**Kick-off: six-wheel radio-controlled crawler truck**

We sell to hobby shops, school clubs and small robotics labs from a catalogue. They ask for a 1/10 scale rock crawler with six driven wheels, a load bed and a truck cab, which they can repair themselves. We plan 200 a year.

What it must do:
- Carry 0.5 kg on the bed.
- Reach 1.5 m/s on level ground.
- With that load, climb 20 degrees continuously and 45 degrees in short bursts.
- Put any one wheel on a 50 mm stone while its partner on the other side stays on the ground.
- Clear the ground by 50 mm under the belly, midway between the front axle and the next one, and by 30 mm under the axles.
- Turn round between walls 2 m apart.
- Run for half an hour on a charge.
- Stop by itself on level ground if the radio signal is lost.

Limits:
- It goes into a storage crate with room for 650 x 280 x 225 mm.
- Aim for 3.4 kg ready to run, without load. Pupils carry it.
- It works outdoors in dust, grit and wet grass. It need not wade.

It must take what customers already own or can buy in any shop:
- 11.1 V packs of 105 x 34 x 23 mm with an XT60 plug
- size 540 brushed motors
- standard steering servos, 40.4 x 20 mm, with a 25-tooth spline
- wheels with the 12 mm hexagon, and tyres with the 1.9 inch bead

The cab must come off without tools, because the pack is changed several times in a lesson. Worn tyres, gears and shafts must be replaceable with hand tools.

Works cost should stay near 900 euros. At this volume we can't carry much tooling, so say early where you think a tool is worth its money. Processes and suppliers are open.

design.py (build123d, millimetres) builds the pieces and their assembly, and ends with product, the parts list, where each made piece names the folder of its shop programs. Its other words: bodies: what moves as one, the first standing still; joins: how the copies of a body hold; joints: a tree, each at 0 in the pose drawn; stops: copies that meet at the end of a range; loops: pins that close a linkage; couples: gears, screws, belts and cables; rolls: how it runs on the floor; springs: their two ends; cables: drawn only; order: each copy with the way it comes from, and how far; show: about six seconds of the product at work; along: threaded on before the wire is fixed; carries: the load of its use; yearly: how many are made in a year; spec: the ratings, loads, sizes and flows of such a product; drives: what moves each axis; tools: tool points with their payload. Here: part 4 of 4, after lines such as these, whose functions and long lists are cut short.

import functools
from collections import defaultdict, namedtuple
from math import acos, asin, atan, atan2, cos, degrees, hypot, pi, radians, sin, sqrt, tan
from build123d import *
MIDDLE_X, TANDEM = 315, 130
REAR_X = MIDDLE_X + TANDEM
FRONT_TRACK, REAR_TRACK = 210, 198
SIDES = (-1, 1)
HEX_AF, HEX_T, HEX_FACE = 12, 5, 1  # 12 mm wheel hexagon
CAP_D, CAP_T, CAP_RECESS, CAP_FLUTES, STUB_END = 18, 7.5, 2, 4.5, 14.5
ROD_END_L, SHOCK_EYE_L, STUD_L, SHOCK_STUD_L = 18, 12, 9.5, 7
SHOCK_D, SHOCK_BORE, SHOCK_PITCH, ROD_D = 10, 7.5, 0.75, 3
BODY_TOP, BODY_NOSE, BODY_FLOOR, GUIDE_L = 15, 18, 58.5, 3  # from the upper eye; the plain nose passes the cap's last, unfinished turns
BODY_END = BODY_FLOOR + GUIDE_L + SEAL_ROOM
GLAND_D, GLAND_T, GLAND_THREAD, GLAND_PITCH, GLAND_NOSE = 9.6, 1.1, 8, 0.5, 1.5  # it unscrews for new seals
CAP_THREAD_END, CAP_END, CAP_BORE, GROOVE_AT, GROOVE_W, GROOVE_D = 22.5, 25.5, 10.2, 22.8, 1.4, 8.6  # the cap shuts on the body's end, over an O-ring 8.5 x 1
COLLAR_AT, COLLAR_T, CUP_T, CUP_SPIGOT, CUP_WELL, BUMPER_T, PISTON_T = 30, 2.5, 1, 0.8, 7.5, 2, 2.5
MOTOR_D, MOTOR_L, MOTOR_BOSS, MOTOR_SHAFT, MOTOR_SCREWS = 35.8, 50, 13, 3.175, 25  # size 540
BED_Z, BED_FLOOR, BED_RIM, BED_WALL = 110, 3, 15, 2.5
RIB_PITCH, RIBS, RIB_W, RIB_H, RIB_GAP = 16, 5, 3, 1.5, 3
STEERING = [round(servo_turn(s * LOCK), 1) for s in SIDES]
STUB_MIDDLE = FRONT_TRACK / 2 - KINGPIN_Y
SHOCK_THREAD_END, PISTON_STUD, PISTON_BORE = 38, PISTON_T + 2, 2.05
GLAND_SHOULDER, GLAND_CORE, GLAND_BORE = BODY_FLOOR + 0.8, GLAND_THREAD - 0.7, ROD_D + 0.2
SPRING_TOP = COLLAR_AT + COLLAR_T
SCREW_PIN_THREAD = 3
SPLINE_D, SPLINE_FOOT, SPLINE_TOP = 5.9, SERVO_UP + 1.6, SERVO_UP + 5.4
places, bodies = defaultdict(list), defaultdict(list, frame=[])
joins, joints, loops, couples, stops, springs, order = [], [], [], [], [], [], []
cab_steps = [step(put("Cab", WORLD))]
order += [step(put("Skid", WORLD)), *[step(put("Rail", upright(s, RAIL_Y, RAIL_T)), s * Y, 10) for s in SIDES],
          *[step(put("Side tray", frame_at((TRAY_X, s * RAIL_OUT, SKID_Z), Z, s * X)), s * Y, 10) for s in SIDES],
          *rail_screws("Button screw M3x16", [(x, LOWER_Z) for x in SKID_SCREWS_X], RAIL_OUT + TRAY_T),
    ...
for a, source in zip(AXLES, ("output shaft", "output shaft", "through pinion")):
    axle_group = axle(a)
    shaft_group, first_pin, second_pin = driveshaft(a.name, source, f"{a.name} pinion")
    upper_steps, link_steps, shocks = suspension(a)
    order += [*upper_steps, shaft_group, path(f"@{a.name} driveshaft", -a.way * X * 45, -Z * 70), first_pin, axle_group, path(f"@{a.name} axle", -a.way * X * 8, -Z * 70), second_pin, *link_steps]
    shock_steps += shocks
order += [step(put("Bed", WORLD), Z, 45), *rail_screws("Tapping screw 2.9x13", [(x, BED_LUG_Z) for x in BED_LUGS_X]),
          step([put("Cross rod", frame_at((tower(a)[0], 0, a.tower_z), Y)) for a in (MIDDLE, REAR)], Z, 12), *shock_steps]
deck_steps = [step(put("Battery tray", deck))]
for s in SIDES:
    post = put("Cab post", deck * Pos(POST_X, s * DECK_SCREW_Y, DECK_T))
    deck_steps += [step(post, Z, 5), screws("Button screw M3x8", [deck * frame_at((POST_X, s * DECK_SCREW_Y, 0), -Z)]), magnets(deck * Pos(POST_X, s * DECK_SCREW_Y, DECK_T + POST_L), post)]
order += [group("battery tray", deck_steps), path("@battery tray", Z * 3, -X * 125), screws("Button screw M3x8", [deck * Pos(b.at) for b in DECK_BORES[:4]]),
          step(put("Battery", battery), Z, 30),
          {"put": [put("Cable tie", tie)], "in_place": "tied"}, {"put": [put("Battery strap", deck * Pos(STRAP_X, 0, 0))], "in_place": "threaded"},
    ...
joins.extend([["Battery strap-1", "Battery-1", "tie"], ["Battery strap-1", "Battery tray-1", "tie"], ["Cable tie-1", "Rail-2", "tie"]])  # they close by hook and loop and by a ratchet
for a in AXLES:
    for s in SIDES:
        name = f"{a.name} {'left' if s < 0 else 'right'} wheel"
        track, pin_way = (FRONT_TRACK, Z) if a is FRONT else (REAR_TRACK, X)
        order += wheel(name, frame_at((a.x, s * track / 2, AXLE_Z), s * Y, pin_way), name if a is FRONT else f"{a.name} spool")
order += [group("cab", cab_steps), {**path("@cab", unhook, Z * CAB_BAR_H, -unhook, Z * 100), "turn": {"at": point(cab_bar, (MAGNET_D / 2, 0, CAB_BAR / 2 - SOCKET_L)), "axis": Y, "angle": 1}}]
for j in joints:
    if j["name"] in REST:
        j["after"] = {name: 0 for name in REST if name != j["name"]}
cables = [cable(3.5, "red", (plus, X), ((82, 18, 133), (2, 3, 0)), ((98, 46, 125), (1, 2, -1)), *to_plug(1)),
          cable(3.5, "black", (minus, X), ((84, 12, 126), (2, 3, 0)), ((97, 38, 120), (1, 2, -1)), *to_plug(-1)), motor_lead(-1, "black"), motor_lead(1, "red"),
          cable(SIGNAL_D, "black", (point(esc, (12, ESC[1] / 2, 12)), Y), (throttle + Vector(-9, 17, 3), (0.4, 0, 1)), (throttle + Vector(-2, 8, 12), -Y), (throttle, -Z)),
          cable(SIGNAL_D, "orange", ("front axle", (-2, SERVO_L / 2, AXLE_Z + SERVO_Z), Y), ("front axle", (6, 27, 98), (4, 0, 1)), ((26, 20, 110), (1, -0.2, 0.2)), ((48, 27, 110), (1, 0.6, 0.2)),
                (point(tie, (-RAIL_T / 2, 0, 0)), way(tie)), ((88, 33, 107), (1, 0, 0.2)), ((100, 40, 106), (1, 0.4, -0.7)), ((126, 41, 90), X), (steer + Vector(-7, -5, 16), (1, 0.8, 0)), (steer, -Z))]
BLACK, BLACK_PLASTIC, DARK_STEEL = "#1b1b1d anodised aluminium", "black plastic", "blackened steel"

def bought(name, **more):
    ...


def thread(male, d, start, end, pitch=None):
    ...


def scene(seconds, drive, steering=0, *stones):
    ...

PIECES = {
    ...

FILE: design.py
    "Cap screw M2x6": bought("ISO4762 M2x6", finish=DARK_STEEL),
    "Cap screw M2.5x6": bought("ISO4762 M2.5x6", finish=DARK_STEEL),
    "Cap screw M2.5x8": bought("ISO4762 M2.5x8", finish=DARK_STEEL),
    "Cap screw M3x20": bought("ISO4762 M3x20", finish=DARK_STEEL),
    "Cap screw M3x30": bought("ISO4762 M3x30", finish=DARK_STEEL),
    "Sunk screw M3x6": bought("ISO10642 M3x6", finish=DARK_STEEL),
    "Sunk screw M3x8": bought("ISO10642 M3x8", finish=DARK_STEEL),
    "Sunk screw M3x16": bought("ISO10642 M3x16", finish=DARK_STEEL),
    "Tapping screw 2.9x13": bought("TAPPING 2.9x13", finish=DARK_STEEL),
    "Set screw M3x3": bought("ISO4026 M3x3", finish=DARK_STEEL),
    "Washer M3": bought("ISO7089 M3"),
    "Pinion shim": bought("shim ring 5 x 10 x 0.2, steel, DIN 988", finish="steel", material="steel", grams=0.09),
    "Spool shim": bought("shim ring 10 x 12 x 0.2, steel", finish="steel", material="steel", grams=0.05),
    "Locknut M3": bought("ISO10511 M3"),
    "Locknut M4": bought("ISO10511 M4"),
    "Piston nut": bought("ISO4032 M2"),
    "Drive pin": bought("hardened dowel pin 2 m6 x 10, steel, ISO 8734", finish="ground steel", material="hardened steel, 60 HRC", grams=0.25),
    "Joint pin": bought("hardened dowel pin 2 m6 x 12, steel, ISO 8734", finish="ground steel", material="hardened steel, 60 HRC", grams=0.3),
    "Idler pin": bought("ISO2338 5x18"),
    "Screw pin": bought("driveshaft screw pin M3 x 2 x 11.5, hardened", finish=DARK_STEEL, material="steel", threads=[thread(True, 3, (0, 0, 0), (0, 0, -SCREW_PIN_THREAD))]),
    "Shock spacer": bought("brass round spacer M3 x 5, plain, outside 6", finish="brass", material="brass", grams=0.85),
    "Horn spacer": bought("aluminium round spacer M3 x 2, plain, outside 6", finish="aluminium", material="aluminium", grams=0.11),
    "Magnet": bought("MAGNET 8x3"),
    "Rod seal": bought("ORING 3x1", material="rubber NBR, 50 Shore A"),
    "Shock bumper": bought("ORING 3x2"),
    "Cap seal": bought("ORING 8.5x1"),
    "Bearing inner ring": bought("sealed ball bearing MR115, 5 x 11 x 4", finish="steel", material="bearing steel", grams=0.4),
    "Bearing outer ring": bought("sealed ball bearing MR115, 5 x 11 x 4", finish="steel", material="bearing steel", grams=1.1),
    "Flanged bearing inner ring": bought("sealed flanged ball bearing MF115, 5 x 11 x 4", finish="steel", material="bearing steel", grams=0.4),
    "Flanged bearing outer ring": bought("sealed flanged ball bearing MF115, 5 x 11 x 4", finish="steel", material="bearing steel", grams=1.3),
    "Pinion bearing inner ring": bought("sealed flanged ball bearing F695, 5 x 13 x 4", finish="steel", material="bearing steel", grams=0.7),
    "Pinion bearing outer ring": bought("sealed flanged ball bearing F695, 5 x 13 x 4", finish="steel", material="bearing steel", grams=2),
    "Spool bearing inner ring": bought("sealed ball bearing 6700, 10 x 15 x 4", finish="steel", material="bearing steel", grams=0.7),
    "Spool bearing outer ring": bought("sealed ball bearing 6700, 10 x 15 x 4", finish="steel", material="bearing steel", grams=1.2),
    "Rod end": bought("rod end M4, nylon, with 6.8 mm hollow ball, bore 3", finish=BLACK_PLASTIC, material="PA6", grams=0.5, threads=[thread(False, 4, (0, 0, -ROD_END_L), (0, 0, STUD_L + 1 - ROD_END_L))]),
    "Rod end ball": bought("rod end M4, nylon, with 6.8 mm hollow ball, bore 3", finish="steel", material="stainless steel", grams=1.1),
    "Shock eye": bought("short rod end M3, nylon, with 6.8 mm hollow ball, bore 3", finish=BLACK_PLASTIC, material="PA6", grams=0.3, threads=[thread(False, 3, (0, 0, -SHOCK_EYE_L), (0, 0, SHOCK_STUD_L + 0.5 - SHOCK_EYE_L))]),
    "Shock eye ball": bought("short rod end M3, nylon, with 6.8 mm hollow ball, bore 3", finish="steel", material="stainless steel", grams=1.1),
    "Motor": bought("brushed DC motor 540, 12 V, 15000 rpm, 3.175 shaft with flat", finish=DARK_STEEL, material="steel", grams=158.4, threads=[thread(False, 3, (s * MOTOR_SCREWS / 2, 0, 0), (s * MOTOR_SCREWS / 2, 0, -3)) for s in SIDES]),
    "Motor shaft": bought("brushed DC motor 540, 12 V, 15000 rpm, 3.175 shaft with flat", finish="steel", material="steel", grams=1),
    "Servo": bought("steering servo, standard size, sealed, steel gears, 7.4 V, 3.2 N m, 25-tooth spline", finish=BLACK_PLASTIC, material="PA6-GF30", grams=63.8),
    "Servo output": bought("steering servo, standard size, sealed, steel gears, 7.4 V, 3.2 N m, 25-tooth spline", finish="brass", material="brass", grams=1.2, threads=[thread(False, 3, (0, 0, SPLINE_TOP), (0, 0, SPLINE_TOP - 6))]),
    "Servo horn": bought("aluminium servo horn, 25 teeth, 24 mm", finish=BLACK, material="aluminium", grams=3),
    "Battery": bought("lithium polymer battery pack 3S, 11.1 V, 2200 mAh, 30 C, with balance lead", finish="dark grey plastic", material="plastic", grams=180),
    "Battery strap": bought("hook-and-loop battery strap, 16 mm webbing", finish="black fabric", material="fabric", grams=3),
    "Cable tie": bought("cable tie 2.5 x 100, nylon, 80 N", finish=BLACK_PLASTIC, material="pa66", grams=0.3, flexible=True),
    "Speed controller": bought("brushed motor speed controller 60 A, 2S to 3S, sealed, drag brake, short-circuit and thermal protection, low-voltage cut-off, 7.4 V 5 A regulator, switch, XT60 and 4 mm sockets", finish=BLACK_PLASTIC, material="PA6", grams=40),
    "Receiver": bought("waterproof radio receiver 2.4 GHz, 3 channels, 4.8 to 8.4 V, with failsafe and built-in aerial", finish=BLACK_PLASTIC, material="ABS", grams=7),
    "Battery plug": bought("XT60 plug, 60 A", finish="yellow plastic", material="PA6", grams=4),
    "Motor plug": bought("bullet plug 4 mm, 50 A, with insulating sleeve", finish=BLACK_PLASTIC, material="brass", grams=1.2),
    "Signal plug": bought("servo plug, 3 poles, 2.54 mm", finish=BLACK_PLASTIC, material="PA6", grams=0.4),
}
PIECES["Shock body"]["threads"] = [thread(True, SHOCK_D, (0, 0, -BODY_NOSE), (0, 0, -SHOCK_THREAD_END), SHOCK_PITCH),
                                   thread(True, GLAND_THREAD, (0, 0, GLAND_NOSE - BODY_END), (0, 0, -GLAND_SHOULDER), GLAND_PITCH)]
PIECES["Shock cap"]["threads"] = [thread(False, SHOCK_D, (0, 0, -CAP_THREAD_END), (0, 0, -BODY_TOP), SHOCK_PITCH)]
PIECES["Shock gland"]["threads"] = [thread(False, GLAND_THREAD, (0, 0, -GLAND_SHOULDER), (0, 0, -BODY_END), GLAND_PITCH)]
PIECES["Shock collar"]["threads"] = [thread(False, SHOCK_D, (0, 0, -COLLAR_AT), (0, 0, -SPRING_TOP), SHOCK_PITCH)]
PIECES["Hub cap"]["threads"] = [thread(False, 4, (0, 0, CAP_RECESS), (0, 0, CAP_T))]
PIECES["Rear shaft"]["threads"] = [thread(True, 4, (0, 0, REAR_TRACK / 2 + STUB_END), (0, 0, REAR_TRACK / 2 + HEX_FACE))]
PIECES["Stub axle"]["threads"] = [thread(True, 4, (0, 0, -STUB_MIDDLE - STUB_END), (0, 0, -STUB_MIDDLE - HEX_FACE))]

product = {
    "name": "Six-wheel RC crawler truck",
    "yearly": 200,
    "pieces": PIECES,
    "bodies": bodies,
    "joins": joins,
    "joints": joints,
    "stops": stops,
    "loops": loops,
    "couples": couples,
    "springs": springs,
    "cables": cables,
    "order": order,
    # At the gearbox's output; the axles multiply it by 38/13. The peak is the stalled motor's, which passes only if the slipper's nut is run down solid: as set, it slips at 1 N m. The shorted motor is the only brake.
    "drives": [{"joint": "drive", "by": ["Motor-1", "Motor shaft-1"], "rated": 0.42, "peak": 2.5, "speed": 5100},
               {"joint": "steering", "by": ["Servo-1", "Servo output-1"], "rated": 1.1, "peak": 3.2, "speed": 460}],
    "rolls": {"along": [-1, 0, 0], "wheels": [["rear wheels", "Tyre-5"], ["rear wheels", "Tyre-6"]], "driven_by": "rear wheels"},  # all six roll: the shafts turn the other four with these
    "tools": [{"on": "Bed-1", "at": [(MIDDLE_X + REAR_X) / 2, 0, BED_Z + BED_FLOOR + RIB_H], "payload_kg": 0.5}],
    "carries": [{"on": ["Bed-1"], "newtons": 5}],
    "show": [scene(1, 540), scene(0.6, 720, STEERING[1]), scene(0.9, 900, STEERING[0]), scene(0.6, 1080), scene(0.7, 1260, 0, "front left"),
             scene(0.7, 1440, 0, "front right", "middle left"), scene(0.7, 1620, 0, "middle right", "rear left"), scene(0.5, 1800, 0, "rear right"), scene(0.5, 1980)],
    "spec": {"grams": 3400,
             "size": [580, 250, 205], "volts": 11.1, "run_hours": 0.5},
}
